**Kick-off: single-tote lift robot**

Integrators who fit out small warehouses want a mobile robot that drives up to ordinary shelving, rises to a shelf, fetches one tote from either side and carries it away. Their customers can't afford a crane aisle. We expect to build 200 a year.

**The job**
- Totes measure 600 x 400 mm, with the long side into the shelf. They are up to 300 mm tall and weigh up to 50 kg.
- Shelves are plain and flat, with no gap under the tote and 100 mm free on each side of it. A full tote takes 170 N to slide.
- Lift travel is 1,200 mm, starting low enough for a shelf at 360 mm. Reach is 720 mm to either side.
- Forward travel with a tote is at least 1.2 m/s. Lifting speed is at least 0.4 m/s.

**The site**
- Indoors and dry. Floors may be twisted by 3 mm under the robot.
- Lanes and doors allow 750 mm width, 1,050 mm length and 2,200 mm height.
- Upper floors limit the empty robot to 230 kg.
- Chargers and spare batteries are 48 V.
- People walk in the same lanes, so ISO 3691-4 applies.
- One person must be able to push a dead robot clear, and one person must be able to change the battery.

**Money and means**
Works cost should stay under €16,000, with at most €60,000 for tooling. We are a sheet-metal and machine-building shop. Our welders have no large fixtures and no floor space for them, and final assembly is two people at one station.

---

**What the tote asks for**

A full tote weighs 490 N and takes 170 N to slide. With no gap beneath it, forks can't get under. Suction on the front face depends on clean, flat tote walls. So I reach past the tote on both sides, drop a finger behind each far corner and drag it onto a deck. Its weight stays on the shelf until the deck takes over.

The hard case is that pull at the top shelf. The fingers then work 1,578 mm above the floor, and 170 N makes 268 N m sideways on a narrow base. This sets the base and the force limit of the arms.

**A portal, open on both sides**

A single mast behind the carriage is cheaper, but the laden carriage weighs about 960 N and its middle would stand 405 mm from the rail: 390 N m of constant bending, changing with every load. I put one column at the front and one at the rear, with the carriage between them. Each side then carries about 480 N, and both shelf sides stay open. The columns are 220 mm wide in the direction of the pull and 66 mm deep. One 6063 extrusion serves both, turned end for end. At 400 columns a year its die pays, and it brings screw ports and cable hollows with it.

A size 20 profile rail runs up each column. The rear one locates the carriage; the front side floats 2 mm each way, so the two rails can't fight over the distance between them.

**Lifting both sides together**

Screws lose on speed: even on a 20 mm lead, 0.4 m/s means 1,200 rpm, while a simply supported 20 mm screw 1.5 m long whirls at roughly 1,100. A thicker pair would cost more than belts. I use a steel-cord belt of 8 mm pitch, 30 mm wide, in each column. One 750 W servo with a 20:1 hollow-shaft gearbox under the cap turns both belts through two half shafts. A second motor and driver would add cost and could rack the carriage.

- Force: 2.39 N m x 20 x 0.9 / 0.0306 m = 1,400 N, against 960 N.
- Speed: 150 rpm x 192 mm = 480 mm/s.
- Brake: 5 N m x 20 / 0.0306 m = 3,270 N.

Each lift plate rests on a jack screw in its belt anchor, which adjusts 4 mm each way, half a tooth, to level the carriage.

**Arms that go both ways**

Each arm has a fixed plate, a middle plate and a tip plate of 6061, joined by bought two-way ball slides 640 mm long. Each stage moves 360 mm. Two steel ropes round sheaves in the middle plate move the tip twice as far, which gives 720 mm. In the shelf the arm takes up 76 mm beside the tote.

A pinion on a rack is the obvious drive, but the rack reaches only 322 mm from its middle, so at 360 mm a central pinion has lost it. Instead a double-sided T10 belt runs between wheels 490 mm apart, and its upper run engages an acetal rack. At full travel 207 mm of rack is still in mesh.

One 200 W servo at 30:1 turns both arms through a common shaft, which keeps the tote square and saves a second drive. The middle stage needs 2 x 170 + 60 = 400 N, the 60 being slide drag. The drive gives 0.64 N m x 30 x 0.88 / 0.035 m = 480 N. A torque limiter slips at 435 N, give or take 25, so the steady pull on a snagged tote stays within (460 - 60) / 2 = 200 N.

Each finger has its own 20 mm gearmotor. It swings about an axis parallel to the pull, so the pull goes into the block's cheeks and the motor only turns the finger. If one finger takes all 200 N at its end, its 10 x 8 mm steel section, which starts 60 mm from there, sees 12 N m / 107 mm³ = 112 MPa; normalised C45 yields at about 340 MPa.

**Keeping the tyres on a twisted floor**

Two drive wheels and four castors on a stiff frame would let a 3 mm twist unload a driven tyre. So each drive wheel shares a rocker with a front castor, and the two follow the floor together. A coil spring on the rocker's tail gives 136 N at 190 mm from the pivot. Over the 276 mm between tyre and castor contact this adds 94 N to the tyre. A stronger spring would make the robot lean earlier when it pulls.

Each 400 W wheel motor at 20:1 gives 23 N m, or 242 N at the 95 mm tyre radius. A stop at 1.5 m/s² with 250 kg asks 188 N of each tyre. I estimate 570 N on each laden tyre on a flat floor, so it needs a friction of 0.33. On a 3 mm twist I expect about 410 N on the lighter one, which then needs 0.46. The wheel runs on its gearbox's output bearings, rated 2,400 N; the heavier tyre should see about 740 N.

**Does it stay upright?**

With the castor turned inward, the line through the shelf-side tyre and castor passes 290 mm from the middle. I budget 180 kg, which holds 1,766 N x 0.29 m = 512 N m. The extended arms, about 12 kg at 540 mm, use 64 of that. The rest allows 448 / 1.578 = 284 N, above the limiter's 200 N. I expect it to start leaning on a rocker spring near 200 N. Leaning carries the weight toward the tipping line, so the torque limiter is set to 435 N, give or take 25. At 500 N the pull could reach (525 - 60) / 2 = 233 N, 33 N past the start of the lean. At 435 N it ends at (460 - 60) / 2 = 200 N, with nothing in hand against the lean.

A full tote's 400 N stays only 10 N below the earliest slip, at 410 N, and a brisk start would ask 460 N. So with a tote the controller starts the arms at 0.05 m/s², which adds (50 + 12) kg x 0.05 m/s² x 2 = 6 N. A full pull then takes about 5.5 s. Both sums rest on the 60 N of slide drag, so drag and lean must be measured before release, and the limiter set again if they differ. A full tote leaves no room for a lower setting, so an earlier lean calls for a wider or heavier base.

**A frame that is its own fixture**

The chassis is S235, nearly all of it laser-cut. Tabs stand in slots of the 5 mm floor plate, so the welders need no large jig. After welding, both mast seats are faced in one set-up, and the columns stand parallel.

The shells, hood, battery lid and top cap are vacuum-formed ABS, 3 mm thick. Injection moulds of that size would eat the tooling budget at 200 a year. Of the covers, only the wheel arches and button recesses are injection-moulded: they are small, and 400 of each are needed. Column covers and housings are folded aluminium.

**Power, cables and people**

A 48 V, 24 Ah pack sits low at the rear, with the electronics ahead of it. Looms climb inside the rear column. Three cables cross the top beam and reach the carriage through a cable chain. A flat cable rolls round a sheave in each arm to feed the fingers.

Two laser scanners, switching bumpers and four stop buttons feed a safety controller, and the wheel and lift brakes are spring-applied. A latching handle at the rear frees both wheel brakes by cable, without power.

**Order of work**

Weld and coat the chassis; fit rockers, wheels and electronics; build the portal aside and bolt it on; then the base's upper covers and the battery. The carriage frame closes with both arm belts already on, and the bench-built arms follow. Column covers, housings and cap come last.

The battery lies under the carriage. To change it, one person raises the carriage, by hand crank if need be, and runs an M10 screw through each side into the column. One screw alone would hold the laden carriage at 961 N x 11 mm, about 200 MPa, and class 8.8 yields at 640 MPa. The pack weighs 12.5 kg.

**Check against the brief**

- Size: met, 670 x about 950 x 2,000 mm over the bumpers, within 750 x 1,050 x 2,200 mm.
- Mass: met on paper. The budget is 180 kg, but the parts add up to about 200 kg, against a limit of 230 kg; to be weighed.
- Tote: met for size. At the top there is 349 mm over the deck for a 300 mm tote, and the arms need 76 of the 100 mm beside it. 50 kg is met by calculation for the lift drive, 1,400 N against 960 N. Whether the 170 N pull gets past the limiter is to be tested, as are pulls at the top shelf.
- Lift travel: met, 1,200 mm, with the deck from 319 to 1,519 mm, so it starts below the shelf at 360 mm.
- Reach: met, 720 mm each way.
- Speeds: met by calculation, 151 rpm x 597 mm = 1.5 m/s forward (1.2 asked) and 0.48 m/s lifting (0.4 asked). Backward, or with the carriage more than 90 mm up, travel is held to 0.3 m/s.
- Twisted floor: to be tested. One rear castor can lift, because the rear pair is fixed to the frame. How far a top-shelf pull rocks the robot onto it must be worked out before release.
- 48 V: met for voltage by the 48 V pack. Whether the site's chargers suit LiFePO4, and its spare batteries fit the bay and plug, is still to be asked of the buyer.
- ISO 3691-4: to be assessed and tested.
- Pushing clear and battery change by one person: provided for, to be tested. The battery is slower to reach than one with its own door.
- Volume: the processes suit 200 a year. Final assembly by two people at one station is to be tested.
- Cost and tooling: not costed; both need quotes, to hold against €16,000 and €60,000, before release. The single lift motor, single arm motor, bought slides, formed covers and tabbed frame serve them.

The main weak spot is sticky totes. At a friction of about 0.41 and full weight the pull reaches 200 N, where the robot starts to lean, and there at the latest the limiter ends the pick. It may do so even from (410 - 60) / 2 = 175 N, a friction of about 0.36. The arm drive alone would pull on to (480 - 60) / 2 = 210 N. To fetch stickier totes, the base must first stand firmer, and then the limiter can go up; beyond 210 N the arm drive must be stronger too.

design.py (build123d, millimetres) builds the pieces and their assembly, and ends with product, the parts list, where each made piece names the folder of its shop programs. Its other words: bodies: what moves as one, the first standing still; joins: how the copies of a body hold; joints: a tree, each at 0 in the pose drawn; stops: copies that meet at the end of a range; couples: gears, screws, belts and cables; rolls: how it runs on the floor; springs: their two ends; cables: drawn only; order: each copy with the way it comes from, and how far; show: about six seconds of the product at work; along: threaded on before the wire is fixed; carries: the load of its use; yearly: how many are made in a year; spec: the ratings, loads, sizes and flows of such a product; drives: what moves each axis; tools: tool points with their payload. Part 1 of 6:

FILE: design.py
"""Single-tote lift robot: a differential-drive base, a portal mast with a belt lift, and two telescopic arms with fingers.

x is the arms' reach, y the travel (front at -y), z up. Frame pieces and covers are dimensioned from the robot's datum,
the floor under the middle of the drive axle; pieces that repeat have an origin of their own.
"""
import functools
from math import cos, hypot, pi, radians, sin, tan

from build123d import *


SIDES = (1, -1)  # right then left, or rear then front
CLEAR = {3: 3.4, 4: 4.5, 5: 5.5, 6: 6.6, 8: 9, 10: 11}  # ISO 273 clearance holes
PITCH = {3: 0.5, 4: 0.7, 5: 0.8, 6: 1, 8: 1.25, 10: 1.5}
CAP_HEAD = {3: 5.5, 4: 7, 5: 8.5, 6: 10, 8: 13, 10: 16}
BUTTON_HEAD = {3: 5.7, 4: 7.6, 5: 9.5, 6: 10.5, 8: 14}
CLINCH = {4: (5.4, 7.9, 2), 5: (6.4, 8.7, 2), 6: (8.7, 11, 4)}  # self-clinching nuts: hole, body, height
BEARINGS = {688: (8, 16, 5), 6002: (15, 32, 9), 6004: (20, 42, 12), 6205: (25, 52, 15)}  # ISO 15
KEYS = {15: (5, 5), 25: (8, 7)}  # DIN 6885 width and height by shaft
KEY_PROUD = {15: 2, 25: 3}
SHORT_KEY, LONG_KEY = 18, 36
THICK_WASHER = {5: (5.3, 15, 2), 6: (6.4, 17, 3), 8: (8.4, 21, 4)}  # DIN 7349, under every clamp on a slot
HEX_HEAD = {6: (10, 4), 10: (16, 6.4)}  # ISO 4017 across flats and high
LEAD_IN, SEAT_GRIP, JOURNAL_GRIP, SHAFT_PLAY = 0.5, 0.02, 0.01, 0.04  # bearing seats are N7, journals k6, long shafts f7

# Base covers
BASE_X, FLANK, FLANK_ANGLE, CORNER_R, NOSE_R = 328, 476, 31, 100, 535
NOSE_CENTRE = (FLANK - NOSE_R) / cos(radians(FLANK_ANGLE))
WALL, MOULDED_WALL, DRAFT = 3, 2.5, 3
SHELL_Z0, SHELL_Z1, SHELL_EDGE, SEAM = 59, 178, 10, 0.5
STEP_Y, STEP_Z = 183, 80
BROW_X, BROW_Z, VISOR_X0, VISOR_X1, VISOR_Z = 290, 152, 58, 100, 114
WINDOW_W, WINDOW_H, WINDOW_Z, WINDOW_Y, VISOR_TILT, VISOR_EDGE = 92, 42, 145, 454.5, 10.5, 7
WINDOW_BOND = 0.2  # the glue line round the pane
CORNER_FLAT, CORNER_FLAT_ANGLE = 0.7, 47
FASCIA_INSET, FASCIA_Z1 = 9, 158
BUMPER_Y, BUMPER_Z0, BUMPER_Z1, BUMPER_T = 292, 25, 58, 16
BUMPER_SCREW_Z, BUMPER_SCREW_ANGLES, BUMPER_LEAD, BUMPER_WEB, SKIRT_SCREW_Y = 42, (-27, -9, 9, 27), 18, 2, 205
CARRIER_H, CARRIER_T, CARRIER_WALL, CARRIER_LIP, CARRIER_Y = 22, 8, 1.5, 0.8, BUMPER_Y + 3  # the C-rail that the switching edge clips into
ARCH_R, ARCH_X0, ARCH_X1, ARCH_SEAM, ARCH_EARS = 116, 272, 329, 0.6, [(s * 112, 55) for s in SIDES]
HOOD_PLAN, HOOD_Z = [(30, -292), (198, -204), (212, -143), (212, 80)], 226  # its top lies under the carriage
HOOD_KEYS, HOOD_KEY_Z = [(74, 22), (112, 16)], 200  # a socket in each wing and a button in the right one: way along it, hole
ISOLATOR_Y, ISOLATOR_Z, ISOLATOR_HOLE, ISOLATOR_DEPTH, ISOLATOR_PEG = -110, 200, 22.5, 34, (15, 0)
ISOLATOR_THREAD, ISOLATOR_COLLAR, ISOLATOR_NUT, KNOB_GAP = 22, 5, (28, 3), 1  # a ring nut M22 x 1 clamps it in the hood, and the knob turns clear of both
ISOLATOR_WASHER_T, WASHER_SQUEEZE = 1, 0.2  # rubber, which beds the nut on the formed face
LID_X, LID_Y0, LID_Y1, LID_Z = 310, 85, 288, 211
STOP_HOLE, STOP_NOTCH = 22.3, (3.2, 24.1)  # IEC 60947-5-1 panel hole and its key notch
BASE_STOP_ANGLE, BASE_STOP_Z, BASE_BEZEL, BASE_BEZEL_DEPTH, BASE_BEZEL_PARTING = 20.5, 108, (74, 56), 12, -4.9
BEZEL_FILLET = MOULDED_WALL / 2
SOUNDER_ANGLE, SOUNDER_Z, SOUNDER_D = 13.5, 121, 12
ANTENNA_ANGLE, ANTENNA_Z, ANTENNA = 9, 108, (16, 44, 6)  # behind the plastic fascia, ahead of the steel frame
ANTENNA_JACK, ANTENNA_JACK_X = (6.35, 8), -16  # RP-SMA, on the computer
RELEASE_ANGLE, RELEASE_Z, RELEASE_BODY, RELEASE_HOLE, RELEASE_SCREWS = -10, 105, (30, 56, 42), 14, [(0, e * 22) for e in SIDES]  # the wheel brakes' hand release in the rear fascia
RELEASE_LUG = (15, 22)  # where its cable meets a brake: above the can, and behind the axle
RELEASE_SQUARE, RELEASE_TIP, RELEASE_GRIP = 7, 8, 10.5  # its spindle's end, and the top of its handle
CHARGE_ANGLE, CHARGE_ROWS, CHARGE_PINS, CHARGE_INSET, CHARGE_T, CHARGE_SCREW = -23, (92, 122), (-42, -14, 14, 42), 21, 16, 28
CHARGE_SPOTS, BUS_BAR_T = [(u, z) for z in CHARGE_ROWS for u in CHARGE_PINS], 2
CHARGE_PIN_D, CHARGE_SHANK = 9, CHARGE_T + 0.1

# Chassis
PLATE, FLOOR_Z0, FRAME_Z = 5, 25, SHELL_Z1 - WALL
FLOOR_Z = FLOOR_Z0 + PLATE
RIM_INSET, RIM_T, RIM_Y, RIM_Z = FASCIA_INSET + WALL, 4, 190, 70
RAIL_X, RIB_Y, RIB_X, RIB_FLANGE, TIE_Y = 232, 233, 303, 38, 55
LEDGE_X, LEDGE_Y = 45, RIB_Y + 28
TAB, TAB_H, TAB_PLAY = 20, 4, 0.2  # each plate stands in slots of the floor plate, so the frame is its own welding jig
RAIL_TAB_Y, RIB_TAB_X, GUSSET_TAB_X, BAY_TAB_Y, TIE_W = 190, 140, 100, 256, 24
SHELL_SCREWS = [(s * 280, -LEDGE_Y) for s in SIDES]
HOOD_POSTS = [(s * x, y) for x, y in ((LEDGE_X, -LEDGE_Y), (170, TIE_Y)) for s in SIDES]
LID_POSTS, BATTERY_POSTS = ([(s * x, LEDGE_Y) for s in SIDES] for x in (240, LEDGE_X))
CASTOR_X, CASTOR_Y, CASTOR_H, CASTOR_D, CASTOR_TRAIL, CASTOR_HOLES = 236, 296, 90, 65, 20, 54
CASTORS = [(s * CASTOR_X, e * CASTOR_Y) for e in SIDES for s in SIDES]
BRIDGE_X, BRIDGE_T, BRIDGE_Y1, GUSSET_Y = 67, 6, 334, 322
BAY_X = CASTOR_X - BRIDGE_X
FOOT_W, FOOT_L, FOOT_WALL, FOOT_Y, FOOT_CAP, DOWEL_D, DOWEL_SEAT = 60, 90, 4, 340, 14, 8, 7.98
FOOT_BOLTS, FOOT_DOWELS = [(s * 15, y) for s in SIDES for y in (-28, 0, 28)], [(0, -14), (0, 14)]
PLINTH_Z0, PLINTH_Z1 = 244, 256
PLINTH_PLAN = [(318, 292, 6), (318, 330, 30), (274, 378, 80), (126, 449, 80)]
PLINTH_SCREWS = [(s * x, y) for s in SIDES for x, y in ((145, 421), (195, 387), (215, 373))]  # they close tapped holes for lashing brackets
SCANNER_Y, SCANNER_D, SCANNER_H, SCANNER_BASE, SCANNER_SCREWS = 418, 60, 63, (64, 15), [(-4, -16), (4, 12)]
# The beams lie 43.5 from the scanners' feet. The front one hangs, and sweeps at 200.5 past the hood's wings. The rear one stands, and sweeps at 223.5:
# 9 or more above the battery lid and its screws, and as far below the looms under the plinth.
REAR_SCANNER_Z, SCANNER_BRACKET_T, SCANNER_BRACKET_W = 180, 3, 44

# Wheel drives
WHEEL_D, WHEEL_X, WHEEL_W, TREAD = 190, 278, 50, 8
TREAD_KEY = [(WHEEL_D - 2 * (TREAD + deep), WHEEL_W / 2 + z) for deep, z in ((0, -4), (2, -4), (2, 4), (0, 4))]  # a ring of tread in the rim
TREAD_PEG, TREAD_PEGS, TREAD_PEG_ROWS = (9, 3), 10, (12, 38)  # the tread fills these pockets in the rim; the peak torque shears its pegs at 0.4 MPa
AXLE_Z = WHEEL_D / 2
DISC_T, DISC_CIRCLE, DISC_SCREWS = 3, 156, 10
# Each rocker is a bogie with a drive wheel and a front castor. A preloaded spring on its tail keeps the tyre loaded where the floor is twisted.
ROCKER_X, ROCKER_T, ROCKER_GAP, ROCKER_R, ROCKER_SWING = 256, 12, 6, 45, 2
ROCKER_MID = ROCKER_X + ROCKER_T / 2
PIVOT_Y, PIVOT_Z, PIVOT_D, BUSH_D = -135, 58, 16, 22  # low, so that braking shifts little load
LUG_T, LUG_L, LUG_FOOT = 12, 32, 7
LUG_HALF = ROCKER_T / 2 + ROCKER_GAP + LUG_T
LUG_SCREWS = (2 * LUG_HALF - LUG_T, 18)
PAD, PAD_T = (84, 76), 8
PAD_TOP, ROCKER_STOP_H = CASTOR_H + PAD_T, 25
ROCKER_SPRING = dict(wire=2.5, outer=23, active_coils=8.5, free_length=75, fitted_length=50)  # ends closed and ground
SPRINGS_AT, SPRING_LEDGE = [(s * ROCKER_MID, TIE_Y) for s in SIDES], 30  # under the tie bar's ends
SPRING_TONGUE, SPRING_SPIGOT, SPRING_GUIDE = 11, 17, 8  # the rocker's tongue and the seat's spigot stand in its end coils
SPRING_FLANGE, SPRING_SOCKET, SPRING_SCREW = (24, 3), (6.2, 7), 45  # the screw is threaded to its head, and its tip stands in the seat's socket
SPRING_Z1 = FRAME_Z - SPRING_SCREW + SPRING_SOCKET[1] - SPRING_FLANGE[1]
SPRING_Z0 = SPRING_Z1 - ROCKER_SPRING["fitted_length"]
OUTPUT_D, OUTPUT_T, OUTPUT_CIRCLE, OUTPUT_SCREWS = 40, 7, 31.5, 8  # ISO 9409-1 flange
HUB_WEB, HUB_PILOT = 10, 3
# Gearmotors: frame, flange, pilot, bolt circle, bolt, output, and the lengths of gearbox, stator, brake and encoder
GEARMOTOR = ("gearbox", "output", "stator", "rotor", "brake", "encoder")
WHEEL_DRIVE = dict(frame=60, flange=78, pilot=50, circle=66, bolt=6, out=WHEEL_X + WHEEL_W / 2 - ROCKER_X, gear=65, stator=72, brake=34, encoder=24)
LIFT_DRIVE = dict(frame=80, offset=62, gear=90, stator=100, brake=40, encoder=28)
ARM_DRIVE = dict(frame=60, pilot=40, circle=52, bolt=5, shaft=15, gear=64, stator=80, encoder=24)

# Electrics in the base: boxes are width, length and height
TRAY_Y, TRAY_Z, TRAY_T, TRAY_SIZE, TRAY_POSTS = -137, 38, 4, (440, 176), (224, 160)
TRAY_TOP = TRAY_Z + TRAY_T
EAR, EAR_T = 7, 2
DRIVER, COMPUTER, SAFETY, CONVERTER, CONTACTOR, RESISTOR = (34, 140, 90), (50, 140, 110), (45, 128, 100), (64, 54, 34), (44, 44, 62), (40, 44, 24)
DRIVERS_AT = [(200, TRAY_Y), (-160, TRAY_Y), (-200, TRAY_Y)]  # right wheel, left wheel, lift
COMPUTER_AT, SAFETY_AT, CONVERTER_AT, CONTACTOR_AT, RESISTOR_AT = (92, TRAY_Y), (152, TRAY_Y), (22, -93), (22, -182), (-62, 375)
FLOOR_CAMERA, FLOOR_CAMERA_Z, FLOOR_WINDOW = (60, 80, 50), 100, 80  # at this reading distance it sees 105 x 105 of the floor
CHARGE_CONTACTOR_AT = (-75, -375)
BOARD, BOARD_HOLES, BOARD_T, BOARD_LIFT = (100, 70), (90, 60), 1.6, 10
FUSE_BOARD, FUSE_BOARD_HOLES, FUSE_BOARD_AT, NODE_BOARD_AT = (124, 80), (114, 70), (-72, -180), (-72, -98)
FUSE_PLUGS = {name: (19 * k - 47.5, -26) for k, name in enumerate(("left wheel", "lift", "arms", "right wheel", "charge", "converter"))}
FUSE_Y, FUSE_STUDS, PRECHARGE_PLUG = -9, dict(plus=(41, 12), minus=(0, 12), feed=(26, 12), drives=(-28, 12)), (-44, 32)
BUS_PLUGS, INPUT_PLUGS = [(30 - 20 * k, 25) for k in range(4)], [(13 * k - 32.5, -27) for k in range(6)]
OUTPUT_PLUGS = [(s * 43, e * 8) for e in SIDES for s in SIDES]
BATTERY, BATTERY_Y, BATTERY_FEET, BATTERY_FOOT_D, BATTERY_CLAMP_T = (400, 126, 160), 164, (320, 80), 20, 3
BATTERY_SOCKET = (-BATTERY[1] / 2 - 3, 130)
DEPTH_CAMERA_POSTS, DEPTH_POST_Z, DEPTH_CAMERA_GAP = (-14, 14), 123, 35

# Portal
HEIGHT, BEAM_Z = 2000, 1868
COVER_T, COVER_X, COVER_Y0, COVER_Y1, COVER_CHAMFER, COVER_Z0 = 1.5, 151.5, 380, 450, 29, 258
COVER_SCREW_Y, COVER_SCREWS_Z = 411, (882, 1363, 1797)
MAST_STOP_Z, MAST_BEZEL, MAST_PANEL = 1307, (86, 54), 3
STOP_DEPTH, STOP_PANEL_T, STOP_PLUG = 18, 2, (20, -14)  # the mast's switches end 8.5 short of the passing belt clamps
CAP_R, CAP_END_DRAFT, CAP_SIDE_DRAFT, CAP_POSTS, CAP_POST_D = 68, 3, 1.5, (180, 456), 25
COLUMN_X, COLUMN_Y0, COLUMN_Y1, COLUMN_WALL, COLUMN_SIDE, COLUMN_WEB = 110, 378, 444, 3, 5, 6
THROAT_X, SEAT_X, SEAT_Y, DUCT_Y = 72, -20, 405, 403
WEB_Y = COLUMN_Y1 - COLUMN_WEB
PORTS = [(-102, 386), (-102, 436), (102, 436), (80, 411)]
RISERS, RISER_D = [(-90, 411), (-52, 426)], 26  # looms inside the column; their plugs pass these holes
BEAM_RISERS = [*RISERS, (RISERS[1][0], -RISERS[1][1])]
RISER_MOUTHS, RISER_MOUTH_D, RISER_BACK = [(-90, 411), (-52, 418)], 32, 8  # in the plinth; the looms rise behind their middles, which leaves room for the bend
DROPS_X, DROP_Y, UNDER_PLINTH_Z = (-76, -50), 317, 237  # they cross the scanners' gap in the blind sector, beside the mast foot
TIE_WINDOWS, TIE_WINDOW_Y = [(674, 68), (921, 20)], SEAT_Y + 16  # in the edge of the rail's seat, to tie the looms: height and length
GUIDE_X, GUIDE_Z0, GUIDE_L, GUIDE_PITCH, GUIDE_H, GUIDE_SEAT = -45, 290, 1560, 60, 30, 9  # size 20 profile rail
GUIDE_SCREWS = [GUIDE_PITCH * (k + 0.5) for k in range(GUIDE_L // GUIDE_PITCH)]
SHOULDER_X, SHOULDER_H, SEAT_STOCK = GUIDE_X - 10, 3, 1  # the rail's seat and reference edge are milled in one pass
BLOCKS_Z, BLOCK_HOLES = (350, 604), (32, 36)
STROKE = 1200
# The service lock: on each side an M10 x 90 screw of class 8.8 is run through lift plate and lock block until its head seats, and then passes the column's web by 3.
# The block ends 8 short of the web, to pass the stop switch. One screw alone holds the laden carriage with 961 N x 11 mm: 200 MPa at its root, of 640.
SERVICE_PIN, SERVICE_SEAT = (-10.5, 592), (20, 2)
SERVICE_PIN_HOLE, SERVICE_LIFT, SERVICE_STOWAGE = 12, 600, [(-60, -280), (-20, -280)]  # between services both screws are kept in the top beam
LOCK_T, LOCK_L, LOCK_NOSE, LOCK_BASE, LOCK_THREAD, LOCK_BOLTS = 15, 55, 26, 24, 20, (612, 630)
BEAM_T, BEAM_X = 6, 140
BEAM_TOP = BEAM_Z + BEAM_T
SADDLE_AT, SADDLE_H = (-112, 259), 14  # ties the stop cable on the top beam
SADDLE_SCREWS = [(SADDLE_AT[0], SADDLE_AT[1] + e * 8) for e in SIDES]
SHAFT_X, SHAFT_Z, SHAFT_D = 30, 1932, 25
BELT_Y, BELT_W, BELT_SPAN = 403, 30, 1608
LIFT_BELT = dict(pitch=8, teeth=24, r=29.9, back=2.2, high=3.3, root=5.2, tip=3, first=0)  # HTD 8M, tooth flanks
IDLER_Z = SHAFT_Z - BELT_SPAN
IDLER_SPACER, IDLER_RELIEF, AXLE_SHORT, AXLE_WASHER_T = BELT_W - 2 * BEARINGS[6004][2], 0.4, 0.5, 6  # only the inner rings and their spacer are clamped
PULLEY_W, PULLEY_HUB, END_WASHER_T = BELT_W + 6, 19, 4
PULLEY_END, SHAFT_BODY = BELT_Y + PULLEY_W / 2, 30
PILLOW_Y, PILLOW_T, PILLOW_FOOT, PILLOW_SCREW = BELT_Y - PULLEY_W / 2 - PULLEY_HUB - BEARINGS[6205][2], 20, 14, 47
MOTOR_X, MOTOR_Y, GEARBOX_FOOT = SHAFT_X - LIFT_DRIVE["offset"], -LIFT_DRIVE["gear"] / 2, 10
QUILL_D, QUILL_COLLAR = 40, 12  # the hollow shaft stands out of the gearbox at both ends, with a set screw in each
QUILL_SCREWS = (-QUILL_COLLAR / 2, LIFT_DRIVE["gear"] + QUILL_COLLAR / 2)
MOTOR_FEET = [(x, e * 30) for x in (-81, 97) for e in SIDES]
TENSION_T, TENSION_SCREWS, JACK_X, TENSION_DROP = 12, [(-12, 50), (12, 50)], 28, 48
# Four buffers of 450 N/mm stop the laden carriage from full speed (17 J) 6.4 below its lowest place; the housings have 8 to the plinths, the pan 11 to the hood's screws.
BUFFERS, BUFFER_H = [(-52, 365), (52, 365)], 20
LIMITS_Z, LIMIT_X, LIMIT_L, LIMIT_H, LIMIT_SCREW = (623, 1825), 96, 30, 26, 8
LEAD_HOLE, LIMIT_LEAD, DUCT_TOP = 11, (LIMIT_X + 7, DUCT_Y - 8), LIMITS_Z[1] - LIMIT_L
CHAIN_X, CHAIN_Y, CHAIN_R, CHAIN_H, CHAIN_W, CHAIN_LINK = COVER_X + 11, 353, 50, 18, 36, 25
CHAIN_TOP, CHAIN_LOOP_Z, CHAIN_END = 1308, 546, 618
TRUNKING_AT = (COVER_X - WALL - 12, COVER_Y0 + 5)
CHAIN_BRACKET_T, CHAIN_BRACKET_Z0, CHAIN_BRACKET_SCREWS = 4, CHAIN_TOP - 32, [(COVER_SCREW_Y, CHAIN_TOP - z) for z in (8, 24)]
CHAIN_TOP_SCREWS, CHAIN_END_SCREWS = ([(CHAIN_Y + y, z - 10) for y in (-10, 10)] for z in (CHAIN_TOP, CHAIN_END))
TROUGH_T, TROUGH_Y0, TROUGH_Y1 = 2, 332, 376
TROUGH_FEET = [(COVER_X + 22, y) for y in (346, 366)]

# Carriage
LIFT_PLATE_X, LIFT_PLATE_T, LIFT_PLATE_Z0, LIFT_PLATE_Z1, LIFT_PLATE_SINK = 72, 20, 278, 643, 6
LIFT_PLATE_Y1 = SEAT_Y - GUIDE_H
LIFT_PLATE_Y = LIFT_PLATE_Y1 - LIFT_PLATE_T
CLAMP_Z, CLAMP_L, CLAMP_W, CLAMP_T, CLAMP_PLATE_T = IDLER_Z + 18 * LIFT_BELT["pitch"], 122, 44, 16, 14
CLAMP_X = SHAFT_X - LIFT_BELT["r"] - LIFT_BELT["back"]
CLAMP_SCREWS, CLAMP_BOLTS = [(s * 18, z) for z in (-45, -15, 15, 45) for s in SIDES], (-30, 0, 30)
PLATE_WINDOW, PLATE_WINDOW_AT = (54, 44), (-4, 553)
LINTEL_Z, ANCHOR_MID = PLATE_WINDOW_AT[1] + PLATE_WINDOW[1] / 2, CLAMP_X - CLAMP_T / 2
# Each lift plate rests, by its window's upper edge, on a jack screw in its belt anchor's nose. This sets it half a tooth each way, until the carriage is level
# and both belts ring alike; a jam nut then locks the screw, and three bolts in slots clamp the anchor.
LEVEL, LEVEL_SCREW_Z, NOSE_T = LIFT_BELT["pitch"] / 2, LINTEL_Z - HEX_HEAD[6][1], 10
NOSE_Z = LINTEL_Z - PLATE_WINDOW[1] + 2 * LEVEL
FLAG_X, FLAG_SCREWS, FLAG_T = 53, (548, 590, 630), 8
SPACERS = [(s * 55, z) for s in SIDES for z in (300, 390)]
FLOAT, FLOAT_SLEEVE, FLOAT_BUSH, FLOAT_FLANGE = 2, 16, 18, 3  # the rear guide locates the carriage; at the front it floats along y
CARRIAGE_X, CARRIAGE_Z0, ARM_TOP, PAN_T = 325, 240, 511, 2
TIP_Y, TIP_T, SLIDE_T, MIDDLE_T, FIXED_T = 220, 5, 22, 8, 8
MIDDLE_Y = TIP_Y + TIP_T + SLIDE_T
FIXED_Y = MIDDLE_Y + MIDDLE_T + SLIDE_T
BACK_Y = FIXED_Y + FIXED_T
REACH = 360  # each stage, each way
SLIDE_L, SLIDE_H, SLIDE_Z, SLIDE_WEB = 640, 43, 487, 4
SLIDE_SCREWS, SLIDER_SCREWS = (-290, -170, -10, 150, 270), (-240, -130, 130, 240)
CROSS_X, CROSS_W, CROSS_H, CROSS_Z, CROSS_PORTS = 297, 20, 48, 286, (-16, 16)
DECK_Z, DECK_T, DECK_Y, DECK_SCREWS = CROSS_Z + CROSS_H / 2, 3, 215, (2 * CROSS_X - 12, 240)
STRIP_Y, STRIP_W, STRIP_T, STRIP_RAMP, STRIP_SCREWS = 175, 50, 6, (20, 5), (-260, 0, 260)
DECK_X = CROSS_X + CROSS_W / 2
PAN_SCREWS = [(x, e * (FIXED_Y + FIXED_T / 2)) for e in SIDES for x in (-270, -90, 90, 270)]
ARM_PULLEY_X, ARM_PULLEY_Z, ARM_BELT_W, ARM_PULLEY_W = 245, 298, 16, 21
ARM_BELT = dict(pitch=10, teeth=22, r=34.1, back=2, high=2.5, root=5.3, tip=3.5, first=2)  # T10, toothed on both sides
IDLER_TRAVEL = (-7, 1)  # in its slot: slack for a belt change, and take-up
RACK_T, RACK_TOP, RACK_SCREW_Z, RACK_SCREWS = 15, 356, 348, (-295, -145, 5, 145, 295)
ARM_BELT_Y = MIDDLE_Y - RACK_T / 2
CARTRIDGE_T, SHAFT_GAP = 9, 10
BED_X, BED_T, BED_POST, BED_SCREWS = 200, 20, 30, [(x, 320) for x in (-178, 0, 178)]
BED_Y = FIXED_Y - BED_POST - BED_T
ARM_HUB_END = FIXED_Y - CARTRIDGE_T - ARM_BELT_Y
ARM_GRUB = ARM_HUB_END - 9
SHEAVES, SHEAVE_D, SHEAVE_T, SHEAVE_PIN, SHEAVE_SCREW, ANCHOR_X = [(295, 434), (-295, 448)], 32, 8, 8, 11, 190
CABLE_SHEAVE, CABLE_SHEAVE_D, FLAT_CABLE = (245, 420), 30, (4.6, 1.3)  # the fingers' cable rolls between the stages like a third rope
SHEAVE_PINS, TERMINAL_AT = [*SHEAVES, CABLE_SHEAVE], (-ANCHOR_X, CABLE_SHEAVE[1])
TERMINAL, TERMINAL_SCREW, ARM_TERMINAL_H, TIP_TERMINAL_H = (26, 8), 8, 6, 16
TERMINAL_SCREWS = [(TERMINAL_AT[0] + s * TERMINAL_SCREW, TERMINAL_AT[1]) for s in SIDES]
SHEAVE_Y, SHEAVE_LAND, SHEAVE_FLAT = MIDDLE_Y + MIDDLE_T + SHEAVE_PIN / 2, 12, 2
ANCHORS = [(-ANCHOR_X if x > 0 else ANCHOR_X, z) for x, z in SHEAVES]
FINGER_X, FINGER_Z, FINGER_L, FINGER_T, FINGER_PIN, FINGER_BLOCK_T = 310, 378, 80, 8, 6, 16
TRUNNION_D, FINGER_HUB, FINGER_STOP, ROPE_EYE, TIP_EYE_H = 10, 10, 5, 10, 16  # all on the tip plate passes the middle stage by 3.5 or more
FINGER_Y = TIP_Y + TIP_T + FINGER_BLOCK_T / 2
FINGER_GAP = FINGER_T / 2 + 0.2
INNER_CHEEK, OUTER_CHEEK = FINGER_GAP + 14, FINGER_GAP + 10
FINGER_BLOCK_SCREWS, FINGER_MOTOR_SCREWS, FINGER_FLANGE, FINGER_MOTOR_L = (20, 31), [(0, e * 14) for e in SIDES], 3, 66
CHEEK_SCREW = (10, 28)  # ties the tip plate's narrow end to the finger block
MOTOR_POCKET = 2.5  # lets the finger motors into the tip plate's back
SENSOR_X = REACH - CARRIAGE_X + 5
# The middle plate uncovers this pair together only 5 past either end of the stroke, 15 before the slides' stops. They are wired in parallel, as one overtravel signal.
ARM_SENSORS, SENSOR_PITCH = [(s * SENSOR_X, 365) for s in SIDES], 1  # M8 x 1, IEC 60947-5-2
# It covers this pair together only within 6 of the centre. Further out, the one on the side that it has left stays open, and so tells the way home.
HOME_SENSORS, HOME_BAND, SENSOR_WINDOW = [(s * 288, 392) for s in SIDES], 6, 18
SIGHT_HOLE = (79, 370)  # for a gauge, to set the sensors' gap
# The looms slope down through lined slots in the fixed plates, and pass under the arm belts between the pan and the guards' feet.
LOOM_X, LOOM_Z, LOOM_SLOT = 190, 272, (38, 30, 4)
GUARD_Z0, GUARD_FOOT = CARRIAGE_Z0 + 14, 23
HOUSING_X0, HOUSING_Y, HOUSING_CHAMFER, HOUSING_Z0, BRACKET_T = 166, 368, 44, 264, 2
HOUSING_STUD, HOUSING_MID_Z, HOUSING_STUDS, HOUSING_FOOT_X, HOUSING_FEET = 25, 389, (-56, 56), 306, (-30, 30)
HOUSING_TURNS = [Rot(0, 0, 0), Rot(0, 0, 180), Rot(180, 0, 0)]
POST_T, POST_Z1, POST_Y1, POST_SCREWS = 2, 655, 325, [(298, 340), (298, 497)]
POST_X0 = CHAIN_X + 2 * CHAIN_R + CHAIN_H / 2
RANGE_BAR_Y, RANGE_BAR_T, RANGE_LEAD_Z, RANGE_BAR_SCREWS = 312, 6, 315, [285 + 90 * k for k in range(5)]
CAMERA_Y, TOTE_SENSOR_Y, LAMP_Y, GUARD_POSTS, GUARD_GAP = 0, -125, 222, (51, 113, 175), 15
CODE_CAMERA, TOTE_SENSOR, LAMP, ARM_DRIVER = (32, 44, 14), (38, 56, 17), (34, 18, 17), (70, 110, 34)
DECK_SENSOR, DECK_SENSOR_Y, DECK_SENSOR_Z, DECK_SENSOR_SCREW = (32, 30, 14), -67, 7, 12.7  # they look up: one past each end of the deck, one through it
SOCKETS = {DRIVER: (1, 6), COMPUTER: (1, 5), SAFETY: (3, 7), CONVERTER: (1, 2), CONTACTOR: (2, 2), RESISTOR: (1, 1), FLOOR_CAMERA: (1, 1), ARM_DRIVER: (1, 4)}
ARM_DRIVER_AT, CARRIAGE_BOARD_AT = (-248, 402), (243, 368)
JUNCTION_AT, JUNCTION_POST = (0, -150), (4.2, 10)  # on the floor pan
JUNCTION_PLUGS = {"bus": (32, 22), "right home": (16, 22), "range bar": (0, 22), "rear fingers": (-16, 22), "left sensor": (-32, 22), "stop": (-20, 4),
                  "right sensor": (32, -22), "node": (16, -22), "front fingers": (0, -22), "left home": (-16, -22), "arm driver": (-32, -22)}


# ---------------------------------------------------------------- sketches and features
X, Y, Z = Vector(1, 0, 0), Vector(0, 1, 0), Vector(0, 0, 1)
CUT, COMMON = Mode.SUBTRACT, Mode.INTERSECT


def grid(w, h, at=(0, 0)):
    return [(at[0] + s * w / 2, at[1] + e * h / 2) for e in SIDES for s in SIDES]


def ring(d, count=4, at=(0, 0), start=45):
    turns = [radians(start + 360 * k / count) for k in range(count)]
    return [(at[0] + d / 2 * cos(a), at[1] + d / 2 * sin(a)) for a in turns]


def both(half):
    """The corners of a symmetric outline, from those of its right half."""
    return [*half, *[(-p[0], *p[1:]) for p in reversed(half) if p[0]]]


def ends(spots):
    return [(x, e * y) for e in SIDES for x, y in spots]


def outline(corners):
    """A sketch through corners (u, v) or (u, v, radius)."""
    points = [p[:2] for p in corners]
    if sum(a[0] * b[1] - a[1] * b[0] for a, b in zip(points, points[1:] + points[:1])) < 0:
        points.reverse()
    with BuildSketch() as sketch:
        Polygon(*points, align=None)
        for r in sorted({p[2] for p in corners if len(p) > 2 and p[2]}):
            spots = [p for p in corners if p[2:] == (r,)]
            fillet([v for v in sketch.vertices() if any(hypot(v.X - p[0], v.Y - p[1]) < 1e-5 for p in spots)], r)
    return sketch.sketch


def rect(w, h, r=0, at=(0, 0)):
    return outline([(at[0] + s * w / 2, at[1] + e * h / 2, r) for s, e in ((1, 1), (-1, 1), (-1, -1), (1, -1))])


def circles(d, spots=((0, 0),)):
    with BuildSketch() as sketch:
        with Locations(*spots):
            Circle(d / 2)
    return sketch.sketch


def slots(length, width, spots=((0, 0),), turn=0):
    with BuildSketch() as sketch:
        with Locations(*spots):
            SlotOverall(length, width, rotation=turn)
    return sketch.sketch


def hexagon(flats):
    return outline(ring(flats / cos(pi / 6), 6, start=0))


def folded(path, t, r=0):
    """The section of sheet that lies to the left of a path, bent at each corner to the inside radius r or to the corner's own."""
    points = [Vector(*p[:2]) for p in path]
    ways = [(b - a).normalized() for a, b in zip(points, points[1:])]
    near, far = [], []
    for corner, p, a, b in zip(path, points, ways[:1] + ways, ways + ways[-1:]):
        q, turn, inner = p + Z.cross(a + b) * (t / (1 + a.dot(b))), a.cross(b).Z, corner[2] if len(corner) > 2 else r
        radii = (0, 0) if abs(turn) < 1e-9 else (inner + t, inner) if turn > 0 else (inner, inner + t)
        near.append((p.X, p.Y, radii[0]))
        far.append((q.X, q.Y, radii[1]))
    return outline(near + far[::-1])


def prism(axis, sketch, a, b, mode=Mode.ADD):
    """Extrudes a sketch from a to b along an axis; its coordinates are (y, z), (x, z) or (x, y)."""
    low = min(a, b)
    plane, way = {"x": (Plane.YZ.offset(low), X), "y": (Plane.XZ.offset(-low), Y), "z": (Plane.XY.offset(low), Z)}[axis]
    extrude(sketch.moved(plane.location), amount=abs(b - a), dir=way, mode=mode)


def block(x0, x1, y0, y1, z0, z1, mode=Mode.ADD):
    prism("z", outline([(x0, y0), (x1, y0), (x1, y1), (x0, y1)]), z0, z1, mode)


def boss(axis, d, a, b, spots=((0, 0),)):
    prism(axis, circles(d, spots), a, b)


def holes(axis, d, a, b, spots=((0, 0),)):
    prism(axis, circles(d, spots), a, b, CUT)


def tapped(axis, d, mouth, end, spots=((0, 0),)):
    """Blind threads from mouth to end, with the core drilled three pitches deeper."""
    holes(axis, d, mouth, end, spots)
    holes(axis, round(d - PITCH[d] + 0.01, 1), mouth, end + 3 * PITCH[d] * (1 if end > mouth else -1), spots)


def countersunk(d, places, depth):
    """Holes for ISO 10642 screws whose heads lie at the places."""
    with Locations(*places):
        Cone(CLEAR[d] / 2, 1.12 * d, 1.12 * d - CLEAR[d] / 2, align=(Align.CENTER, Align.CENTER, Align.MAX), mode=CUT)
        Cylinder(CLEAR[d] / 2, depth, align=(Align.CENTER, Align.CENTER, Align.MAX), mode=CUT)


def pierce(place, sketch, depth):
    extrude(sketch.moved(place), amount=depth, both=True, mode=CUT)


def turned(profile, mode=Mode.ADD):
    """Revolves corners (diameter, z) or (diameter, z, chamfer) about z."""
    points, corners = [Vector(p[0] / 2, p[1]) for p in profile], []
    for k, p in enumerate(points):
        beside = (points[k - 1], points[(k + 1) % len(points)])
        corners += [p + (q - p).normalized() * profile[k][2] for q in beside] if len(profile[k]) > 2 else [p]
    revolve(outline([(p.X, p.Y) for p in corners]).moved(Plane.XZ.location), Axis.Z, mode=mode)


def keyed_bore(d, a, b):
    """A bore along z with its DIN 6885 keyway toward +x."""
    holes("z", d, a, b)
    block(0, d / 2 + KEY_PROUD[d] + 0.3, -KEYS[d][0] / 2, KEYS[d][0] / 2, a, b, CUT)


def at(point, way=Z, across=None):
    """The place with its origin at a point, its z along way and its x along across."""
    return Plane(Vector(point), across or (Y if abs(way.X) > 0.99 else X if abs(way.X) < 0.01 else Z.cross(way)), way).location


def end_turn(end):
    """Turns what is laid out for the rear (1) to the front (-1)."""
    return Rot(0, 0, 0 if end > 0 else 180)


def on_nose(angle, inset, z, end=-1):
    """A place on the curved end of the base, z outward and y up."""
    way = Vector(sin(radians(angle)), -cos(radians(angle)))
    return end_turn(-end) * at(Vector(0, -NOSE_CENTRE, z) + way * (NOSE_R - inset), way, Z.cross(way))


def plan_corners(inset, end):
    """Corner, nose and corner of one end of the base, that far inside its widest outline."""
    x, a = BASE_X - inset, radians(FLANK_ANGLE)
    apex = (FLANK - inset) / cos(a)
    return [(end * u, end * v, r) for u, v, r in both([(x, apex - x * tan(a), CORNER_R - inset), (0, apex, NOSE_R - inset)])]


def plan(inset):
    return outline(plan_corners(inset, 1) + plan_corners(inset, -1))


def band(inset, t, start, end=-1):
    """A strip round one end of the base, from that far off the axle."""
    corners = [(x, y, r - t) for x, y, r in plan_corners(inset, end)]
    return folded([(corners[0][0], end * start), *corners, (corners[-1][0], end * start)], t)


def ears(size, spot=(0, 0)):
    return [(spot[0], spot[1] + e * (size[1] / 2 + EAR)) for e in SIDES]


# ---------------------------------------------------------------- base covers
VISOR = at((0, -WINDOW_Y, WINDOW_Z), Vector(0, -cos(radians(VISOR_TILT)), sin(radians(VISOR_TILT))))


def lean(height):
    return height * tan(radians(DRAFT))


def tray(section, z0, z1, edge, wall, skirt):
    """A drafted body with a rounded top edge; with a wall, the room inside it. skirt carries it on below z0."""
    with BuildPart() as body:
        loft([section(wall + lean(z - z0)).moved(Pos(0, 0, z)).face() for z in (z0 - skirt, z1 - wall)], ruled=True)
        fillet(body.faces().sort_by(Axis.Z)[-1].edges(), edge - wall)
    return body.part


@functools.cache
def shell_body(wall=0, skirt=0):
    """Its front has a flat visor round the window, and a flat at each end of the fascia."""
    x, a, b = BASE_X - CORNER_R, radians(FLANK_ANGLE), radians(CORNER_FLAT_ANGLE)
    y = (FLANK - CORNER_R) / cos(a) - x * tan(a)
    ways = [Vector(s * sin(b), -cos(b)) for s in SIDES]
    flats = [at(Vector(s * x, -y, SHELL_Z0) + way * (CORNER_R - CORNER_FLAT), (way + Z * lean(1)).normalized()) for s, way in zip(SIDES, ways)]
    c, top = radians(VISOR_TILT), SHELL_Z1 + 0.2 - wall
    foot = wall / cos(c) - WINDOW_Y - WINDOW_Z * tan(c)
    visor = outline([(foot, 0), (foot + top * tan(c), top, VISOR_EDGE - wall), (500, top), (500, 0)])
    body = tray(plan, SHELL_Z0, SHELL_Z1, SHELL_EDGE, wall, skirt)
    with BuildPart() as p:
        add(body)
        prism("x", visor, -400, 400, COMMON)
        for place in flats:
            split(bisect_by=Plane(place).offset(-wall), keep=Keep.BOTTOM)
    return p.part


def hood_body(wall=0, skirt=0):
    rim = outline(both([(x, y, 22) for x, y in HOOD_PLAN])).wire()
    return tray(lambda inset: Face(rim.offset_2d(-inset) if inset else rim), SHELL_Z1 + SEAM, HOOD_Z, 7, wall, skirt)


def lid_body(wall=0, skirt=0):
    def section(inset):
        return rect(2 * (LID_X - inset), LID_Y1 - LID_Y0 - 2 * inset, 24 - inset, (0, (LID_Y0 + LID_Y1) / 2))
    return tray(section, SHELL_Z1 + SEAM, LID_Z, 12, wall, skirt)


def shell_trims(end):
    """What is routed out of a shell: seen from its end, from the side, and from above. Every opening runs out to a seam, so it slides off under the portal."""
    low = SHELL_Z0 - 15
    arch = 2 * ARCH_R + 0.6
    visor = [(VISOR_X1, BROW_Z, 14), (VISOR_X0, VISOR_Z, 10)] if end < 0 else []
    nose = [outline(both([(BROW_X, low), (BROW_X, BROW_Z, 14), *visor]))]
    side = [circles(arch, [(0, AXLE_Z)]) + rect(arch, AXLE_Z - low, at=(0, (AXLE_Z + low) / 2))]
    foot = FOOT_Y + FOOT_L / 2 + 2
    if end < 0:
        nose.append(rect(WINDOW_W, WINDOW_H, 6, (0, WINDOW_Z)))
        side.append(outline([(-STEP_Y, low), (-STEP_Y, STEP_Z, 8), (-400, STEP_Z), (-400, low)]))
        top = [rect(370, 250, 20, (0, -75)) + rect(FOOT_W + 4, 220, 10, (0, 110 - foot)) + slots(78, 18, [(0, 30 - SCANNER_Y)], 90)]
    else:
        ways = [rect(2 * LEDGE_X + 34, 60, 8, (0, LEDGE_Y - 15)), rect(SCANNER_BASE[0] + 2, SCANNER_BASE[0] + 202, 5.5, (0, SCANNER_Y - 100)), rect(100, 52, 8, (-45, DROP_Y))]
        top = [rect(BATTERY[0] + 56, BATTERY[1] + 8, 8, (0, BATTERY_Y)) + ways, rect(280, 148, 20)]
    return nose, side, top


def shell(end, x0=-400, x1=400):
    nose, side, top = shell_trims(end)
    outer, room = shell_body(), shell_body(WALL, 1)
    with BuildPart() as p:
        add(outer)
        add(room, mode=CUT)
        block(x0, x1, end * SEAM, end * 500, 0, 300, COMMON)
        for sketch in nose:
            prism("y", sketch, end * 350, end * 500, CUT)
        for sketch in side:
            for s in SIDES:
                prism("x", sketch, s * (ARCH_X0 - 0.5), s * 400, CUT)
        for sketch in top:
            prism("z", sketch, FRAME_Z - 1, SHELL_Z1, CUT)
        holes("z", CLEAR[5], FRAME_Z, SHELL_Z1, [q for q in SHELL_SCREWS + HOOD_POSTS + LID_POSTS if q[1] * end > 0])
    return p.part


def make_front_shell():
    return shell(-1)


def make_right_rear_shell():
    return shell(1, x0=SEAM)


def make_left_rear_shell():
    return shell(1, x1=-SEAM)


def on_hood(along, side=1):
    """A place on one of the hood's wings, z outward."""
    a, b = (Vector(side * x, y) for x, y in HOOD_PLAN[:2])
    run = (b - a).normalized()
    out = run.cross(Z) * side
    return at(a + run * along - out * lean(HOOD_KEY_Z - SHELL_Z1 - SEAM) + Z * HOOD_KEY_Z, (out + Z * lean(1)).normalized(), run)


ISOLATOR = at((lean(ISOLATOR_Z - SHELL_Z1 - SEAM) - HOOD_PLAN[-1][0], ISOLATOR_Y, ISOLATOR_Z), (Z * lean(1) - X).normalized())


def make_hood():
    outer, room = hood_body(), hood_body(WALL, 1)
    with BuildPart() as p:
        add(outer)
        add(room, mode=CUT)
        for (along, d), wings in zip(HOOD_KEYS, (SIDES, [1])):
            for s in wings:
                pierce(on_hood(along, s), circles(d), 2 * WALL)
        pierce(ISOLATOR, circles(ISOLATOR_HOLE), 2 * WALL)
        pierce(ISOLATOR, circles(CLEAR[3], [ISOLATOR_PEG]), 2 * WALL)
        holes("z", CLEAR[5], HOOD_Z - WALL, HOOD_Z, HOOD_POSTS)
    return p.part


def make_battery_lid():
    outer, room = lid_body(), lid_body(WALL, 1)
    with BuildPart() as p:
        add(outer)
        add(room, mode=CUT)
        holes("z", CLEAR[5], LID_Z - WALL, LID_Z, LID_POSTS)
    return p.part


def visor_notch(inset):
    """It narrows toward the nose's centre, so that its edges are square to the sheet."""
    k = 1 - inset / NOSE_R
    return outline(both([(k * (VISOR_X0 - 8), VISOR_Z - SEAM, 6), (k * VISOR_X1, FASCIA_Z1 + 2)])).moved(on_nose(0, FASCIA_INSET + inset, 0)).face()

def fascia(front):
    with BuildPart() as p:
        prism("z", band(FASCIA_INSET, WALL, 80), FLOOR_Z0, FASCIA_Z1)
        holes("x", 2 * ARCH_R + 1, -400, 400, [(0, AXLE_Z)])
        holes("x", CLEAR[4], -400, 400, [(-SKIRT_SCREW_Y, BUMPER_SCREW_Z)])
        for angle in BUMPER_SCREW_ANGLES:
            pierce(on_nose(angle, FASCIA_INSET, BUMPER_SCREW_Z), circles(CLEAR[5]), 8)
        for s in SIDES:
            pierce(on_nose(s * BUMPER_LEAD, FASCIA_INSET, BUMPER_SCREW_Z), circles(9), 8)
        pierce(on_nose(BASE_STOP_ANGLE, FASCIA_INSET, BASE_STOP_Z), slots(*[v + 0.8 for v in BASE_BEZEL]), 8)
        if front:
            pierce(on_nose(SOUNDER_ANGLE, FASCIA_INSET, SOUNDER_Z), circles(SOUNDER_D), 8)
            pierce(on_nose(CHARGE_ANGLE, FASCIA_INSET, 0), circles(14, CHARGE_SPOTS), 8)
            loft([visor_notch(inset) for inset in (-15, 15)], ruled=True, mode=CUT)
        else:
            for sketch in (circles(RELEASE_HOLE), circles(CLEAR[4], RELEASE_SCREWS)):
                pierce(on_nose(RELEASE_ANGLE, FASCIA_INSET, RELEASE_Z), sketch, 8)
    return p.part


def make_front_fascia():
    return fascia(True)


def make_rear_fascia():
    return fascia(False)


def on_fascia(near, far, high, start, mode=Mode.ADD):
    """A strip about the bumper's screws, from near to far outside the fascia."""
    prism("z", band(FASCIA_INSET - far, far - near, start), BUMPER_SCREW_Z - high / 2, BUMPER_SCREW_Z + high / 2, mode)


def make_bumper_carrier():
    room = CARRIER_H - 2 * CARRIER_WALL
    with BuildPart() as p:
        on_fascia(0, CARRIER_T, CARRIER_H, CARRIER_Y)
        on_fascia(BUMPER_WEB, CARRIER_T - CARRIER_WALL, room, BUMPER_Y, CUT)
        on_fascia(BUMPER_WEB + 1, CARRIER_T + 1, room - 2 * CARRIER_LIP, BUMPER_Y, CUT)
        for angle in BUMPER_SCREW_ANGLES:
            pierce(on_nose(angle, FASCIA_INSET, BUMPER_SCREW_Z), circles(CLEAR[4]), CARRIER_T)
        for s in SIDES:
            pierce(on_nose(s * BUMPER_LEAD, FASCIA_INSET, BUMPER_SCREW_Z), circles(9), CARRIER_T)
    return p.part


def make_bumper():
    """A sealed switching edge with three unbroken ribs. Its barbed foot clips into the carrier over the screws' heads, and its skirts hide it."""
    rib, foot, heel = (BUMPER_Z1 - BUMPER_Z0) / 3, CARRIER_H - 2 * CARRIER_WALL - 0.2, BUMPER_WEB + 2.5
    with BuildPart() as p:
        prism("z", band(FASCIA_INSET - BUMPER_T, BUMPER_T, BUMPER_Y), BUMPER_Z0, BUMPER_Z1)
        for k in (1, 2):
            prism("z", band(FASCIA_INSET - BUMPER_T - 1, 6, BUMPER_Y - 1), BUMPER_Z0 + k * rib - 2, BUMPER_Z0 + k * rib + 2, CUT)
        on_fascia(-1, CARRIER_T, CARRIER_H, CARRIER_Y - 1, CUT)
        on_fascia(heel + 1, CARRIER_T + 1, foot - 2 * CARRIER_LIP, CARRIER_Y)
        on_fascia(heel, CARRIER_T - CARRIER_WALL, foot, CARRIER_Y)
    return p.part


def cut_arch_feet():
    """The feet lean by the draft, and so does the face between them on which the mould shuts."""
    depth, foot, d = ARCH_X1 - ARCH_X0, FLOOR_Z + 0.5 - AXLE_Z, 2 * ARCH_R
    prism("x", outline([(foot, 0), (foot + lean(depth), depth), (-d, depth), (-d, 0)]), -d, d, CUT)


def make_wheel_arch():
    """Built about the axle along z, with y up."""
    depth, d, t = ARCH_X1 - ARCH_X0, 2 * ARCH_R, MOULDED_WALL
    with BuildPart() as p:
        prism("z", slots(2 * ARCH_EARS[0][0] + 16, 16, [(0, ARCH_EARS[0][1])]), 0, t)
        holes("z", d - t, 0, depth)
        turned([(d - 2 * t, 0), (d, 0), (d - 2, depth, 1.5), (d - 22, depth), (d - 22, depth - t), (d - 2 - 2 * t, depth - t, 0.8)])
        cut_arch_feet()
        holes("z", CLEAR[5], 0, t, ARCH_EARS)
        seam = outline(both([(0, -ARCH_SEAM), (2 * ARCH_SEAM, ARCH_SEAM)]))  # runs on from the shells' seam, over the top and down the rim
        loft([seam.moved(Pos(0, y, z)).face() for y, z in ((ARCH_R, 0), (ARCH_R - 1, depth))], mode=CUT)
        prism("y", seam.moved(Pos(0, depth)), 0, ARCH_R, CUT)
    return p.part


def make_window():
    """Bonded flush in the visor with a gap-filling methacrylate glue."""
    with BuildPart() as p:
        prism("z", rect(WINDOW_W - 2 * WINDOW_BOND, WINDOW_H - WINDOW_BOND, 6, (0, 0.3)), -WALL, 0)
    return p.part


def stop_hole(play=0):
    width, reach = STOP_NOTCH[0] - play, STOP_NOTCH[1] - (STOP_HOLE + play) / 2
    return circles(STOP_HOLE - play) + rect(width, reach, at=(0, reach / 2))


def make_base_bezel():
    """The stop button's recess; z = 0 is the fascia's outside."""
    r, (w, h) = NOSE_R - FASCIA_INSET, BASE_BEZEL
    back, inside = -BASE_BEZEL_DEPTH - 2, 2 * (r - WALL)

    def sections(*steps):
        return [slots(w - d, h - d).moved(Pos(0, 0, z)).face() for d, z in steps]

    with BuildPart() as p:
        prism("z", slots(w + 14, h + 14), back, 0)
        prism("y", circles(inside, [(0, -r)]) - circles(inside - 2 * MOULDED_WALL, [(0, -r)]), -h, h, COMMON)
        loft(sections((7, back), (0, BASE_BEZEL_PARTING), (0.3, 0.6)), ruled=True)
        loft(sections((10, -BASE_BEZEL_DEPTH), (4, 0.6)), mode=CUT)
        underside, floor = (p.faces().filter_by(Plane.XY).sort_by(Axis.Z)[k] for k in (0, 1))
        flange = p.faces().sort_by_distance((0, h / 2 + 3, -WALL - MOULDED_WALL))[0]
        fillet([*floor.edges(), *flange.inner_wires()[0].edges()], BEZEL_FILLET)
        fillet(underside.edges(), BEZEL_FILLET + STOP_PANEL_T)
        prism("z", stop_hole(), back, 0, CUT)
    return p.part


# ---------------------------------------------------------------- portal and carriage covers
def make_column_cover():
    half = [(COVER_X, COVER_Y0), (COVER_X, COVER_Y1 - COVER_CHAMFER), (COVER_X - COVER_CHAMFER, COVER_Y1)]
    with BuildPart() as p:
        prism("z", folded(both(half), COVER_T, 3), COVER_Z0, BEAM_Z - 1)
        prism("y", rect(MAST_BEZEL[0] + 0.6, MAST_BEZEL[1] + 0.6, 5, (0, MAST_STOP_Z)), COLUMN_Y1, COVER_Y1, CUT)
        holes("x", CLEAR[5], -COVER_X, COVER_X, [(COVER_SCREW_Y, z) for z in COVER_SCREWS_Z])
    return p.part


def make_mast_bezel():
    """z = 0 is the cover's inside; the switch's nut lies in the hollow behind the panel."""
    (w, h), rim = MAST_BEZEL, MAST_PANEL + 1.5

    def sections(r, *steps):
        return [rect(w - d, h - d, r).moved(Pos(0, 0, z)).face() for d, z in steps]

    with BuildPart() as p:
        prism("z", rect(w + 16, h + 16, 8), -MOULDED_WALL, 0)
        loft(sections(5, (0, 0), (0.4, rim)))
        loft(sections(3, (5.4, MAST_PANEL), (5, rim)), mode=CUT)
        loft(sections(3, (4.6, -MOULDED_WALL), (5, MAST_PANEL - STOP_PANEL_T)), mode=CUT)
        prism("z", stop_hole(), 0, rim, CUT)
    return p.part


def cap_body(wall=0, skirt=0):
    """The cap's outside, or with a wall the room in it; its chamfers run on from those of the column covers."""
    low, top = BEAM_Z - 60, HEIGHT - wall

    def side(half, draft, z):
        return half - wall - (z - BEAM_Z) * tan(radians(draft))

    with BuildPart() as body:
        profile = both([(side(COVER_Y1, CAP_END_DRAFT, low), low), (side(COVER_Y1, CAP_END_DRAFT, top), top, CAP_R - wall)])
        prism("x", outline(profile), -COVER_X - 5, COVER_X + 5)
        chamfer([e for e in body.edges() if abs(e.center().X) > COVER_X and e.center().Z > low + 1], COVER_CHAMFER + 5 + wall * tan(pi / 8))
        prism("y", outline(both([(side(COVER_X, CAP_SIDE_DRAFT, z), z) for z in (low, HEIGHT)])), -500, 500, COMMON)
        fillet([e for e in body.edges() if e.bounding_box().size.X < 10 and e.center().Z > low + 1], 10 - wall)
        block(-200, 200, -500, 500, low, BEAM_Z - skirt, CUT)
    return body.part


def make_top_cap():
    outer, room = cap_body(), cap_body(WALL, 1)
    with BuildPart() as p:
        add(outer)
        add(room, mode=CUT)
    return p.part


def on_chamfer(inset, z):
    """A place on the chamfered face of the rear left housing, z outward."""
    way, run = Vector(-1, 1).normalized(), Vector(1, 1).normalized()
    return at(Vector(-CARRIAGE_X, HOUSING_Y - HOUSING_CHAMFER, z) + run * HOUSING_STUD - way * inset, way, run)


@functools.cache
def make_housing():
    t, x1, y0 = COVER_T, HOUSING_CHAMFER - CARRIAGE_X, BACK_Y + 0.5
    knee, neck = HOUSING_Y - HOUSING_CHAMFER, (x1 + 5, -HOUSING_X0 - 10)
    with BuildPart() as p:
        prism("z", folded([(-HOUSING_X0, y0), (-HOUSING_X0, HOUSING_Y, 4.5), (x1, HOUSING_Y), (-CARRIAGE_X, knee), (-CARRIAGE_X, y0)], t, t), HOUSING_Z0, ARM_TOP - t - 0.15)
        block(neck[0] - 2, neck[1] + 2, HOUSING_Y - t, HOUSING_Y, ARM_TOP - 3 * t, ARM_TOP, CUT)
        prism("x", folded([(HOUSING_Y, ARM_TOP - 10), (HOUSING_Y, ARM_TOP), (y0, ARM_TOP)], t, t), *neck)
        lid = [(-HOUSING_X0, y0), (-HOUSING_X0, HOUSING_Y - 3.5, 3), (x1 - 3.5, HOUSING_Y - 3.5), (-CARRIAGE_X, knee), (-CARRIAGE_X, y0)]
        prism("z", outline(lid), ARM_TOP - t, ARM_TOP)
        for z in HOUSING_STUDS:
            pierce(on_chamfer(0, HOUSING_MID_Z + z), circles(CLEAR[5]), 2 * t)
    return p.part


def make_mirrored_housing():
    housing = make_housing()
    with BuildPart() as p:
        mirror(housing, Plane.XZ)
    return p.part


def make_post():
    """Carries the moving end of the cable chain and the range bar."""
    path = [(POST_X0, CHAIN_Y + CHAIN_W / 2), (POST_X0, BACK_Y), (CARRIAGE_X, BACK_Y), (CARRIAGE_X, POST_Y1)]
    with BuildPart() as p:
        prism("z", folded(path, POST_T, POST_T), HOUSING_Z0, POST_Z1)
        holes("y", CLEAR[5], BACK_Y, BACK_Y + POST_T, POST_SCREWS)
        holes("y", 17, BACK_Y, BACK_Y + POST_T, HOME_SENSORS[:1])
        holes("y", 13, BACK_Y, BACK_Y + POST_T, [(CROSS_X, CROSS_Z + z) for z in CROSS_PORTS[1:]])
        prism("y", slots(30, 13, [(CROSS_X, CROSS_Z + CROSS_PORTS[0] - 8)], 90), BACK_Y, BACK_Y + POST_T, CUT)
        holes("x", CLINCH[4][0], POST_X0, POST_X0 + POST_T, CHAIN_END_SCREWS)
        holes("x", CLINCH[4][0], CARRIAGE_X - POST_T, CARRIAGE_X, [(RANGE_BAR_Y, z) for z in RANGE_BAR_SCREWS])
        holes("x", LEAD_HOLE, POST_X0, CARRIAGE_X, [(RANGE_BAR_Y, RANGE_LEAD_Z)])
    return p.part


def make_plinth():
    """The front one is the same plate turned over."""
    t = PLINTH_Z1 - PLINTH_Z0
    with BuildPart() as p:
        prism("z", outline(both(PLINTH_PLAN)), 0, t)
        holes("z", CLEAR[10], 0, t, [(x, FOOT_Y + y) for x, y in FOOT_BOLTS])
        holes("z", DOWEL_D, 0, t, [(x, FOOT_Y + y) for x, y in FOOT_DOWELS])
        holes("z", CLEAR[8], 0, t, PORTS)
        holes("z", RISER_MOUTH_D, 0, t, RISER_MOUTHS)
        holes("z", CLEAR[6], 0, t, [(SHAFT_X + JACK_X, WEB_Y - TENSION_T / 2)])
        holes("z", CLEAR[4], 0, t, [(x, SCANNER_Y + y) for x, y in SCANNER_SCREWS])
        holes("z", 6, 0, t, BUFFERS)
        holes("z", 5, 0, t, TROUGH_FEET + PLINTH_SCREWS)
    return p.part


# ---------------------------------------------------------------- chassis
CHARGE_PLACE = on_nose(CHARGE_ANGLE, CHARGE_INSET, 0)
CHARGE_FEET = [(CHARGE_PLACE * Pos(s * CHARGE_SCREW, FLOOR_Z0, -CHARGE_T / 2)).position for s in SIDES]
FLOOR_EARS = ears(RESISTOR, RESISTOR_AT) + ears(CONTACTOR, CHARGE_CONTACTOR_AT)
FLOOR_CAMERA_POSTS = [q[::-1] for q in ears(FLOOR_CAMERA)]
LUG_FEET = [q for s in SIDES for q in grid(*LUG_SCREWS, (s * ROCKER_MID, PIVOT_Y))]
FOOT_TOP = PLINTH_Z0 - FOOT_CAP


def tabs(axis, a, b, *spots):
    """Tabs under a plate that stands on the floor plate, and lies from a to b along an axis."""
    for u in spots:
        prism(axis, rect(TAB, TAB_H, at=(u, FLOOR_Z - TAB_H / 2)), a, b)


def make_floor_plate():
    along = ends([(0, BAY_TAB_Y), *both([(RAIL_X + PLATE / 2, RAIL_TAB_Y)])]) + both([(BAY_X + PLATE / 2, -BAY_TAB_Y)])
    across = ends(both([(RIB_TAB_X, RIB_Y + PLATE / 2), (GUSSET_TAB_X, GUSSET_Y)]))
    bridges = both([(CASTOR_X + s * (BRIDGE_X - BRIDGE_T / 2), BAY_TAB_Y) for s in SIDES])
    with BuildSketch() as tab_slots:
        for w, h, spots in ((PLATE, TAB, along), (TAB, PLATE, across), (BRIDGE_T, TAB, bridges)):
            with Locations(*spots):
                Rectangle(w + TAB_PLAY, h + TAB_PLAY)
    with BuildPart() as p:
        prism("z", plan(RIM_INSET), 0, PLATE)
        for s in SIDES:
            prism("z", rect(100, 168, 6, (s * (ARCH_X0 + 50), 0)), 0, PLATE, CUT)
        holes("z", 115, 0, PLATE, CASTORS)
        prism("z", rect(FLOOR_WINDOW, FLOOR_WINDOW, 6), 0, PLATE, CUT)
        prism("z", tab_slots.sketch, 0, PLATE, CUT)
        holes("z", BATTERY_FOOT_D + 1, 0, PLATE, grid(*BATTERY_FEET, (0, BATTERY_Y)))
        holes("z", 4, 0, PLATE, FLOOR_EARS + FLOOR_CAMERA_POSTS)
        holes("z", 5, 0, PLATE, grid(*TRAY_POSTS, (0, TRAY_Y)))
        countersunk(5, [at((q.X, q.Y, 0), -Z) for q in CHARGE_FEET], PLATE)
        countersunk(6, [at((*q, 0), -Z) for q in LUG_FEET], PLATE)
    return p.part


def make_bumper_rail():
    with BuildPart() as p:
        prism("z", band(RIM_INSET, RIM_T, RIM_Y), FLOOR_Z, RIM_Z)
        holes("x", 4, -400, 400, [(-SKIRT_SCREW_Y, BUMPER_SCREW_Z)])
        for angle in BUMPER_SCREW_ANGLES:
            pierce(on_nose(angle, RIM_INSET, BUMPER_SCREW_Z), circles(4), 8)
        for s in SIDES:
            pierce(on_nose(s * BUMPER_LEAD, RIM_INSET, BUMPER_SCREW_Z), circles(9), 8)
    return p.part
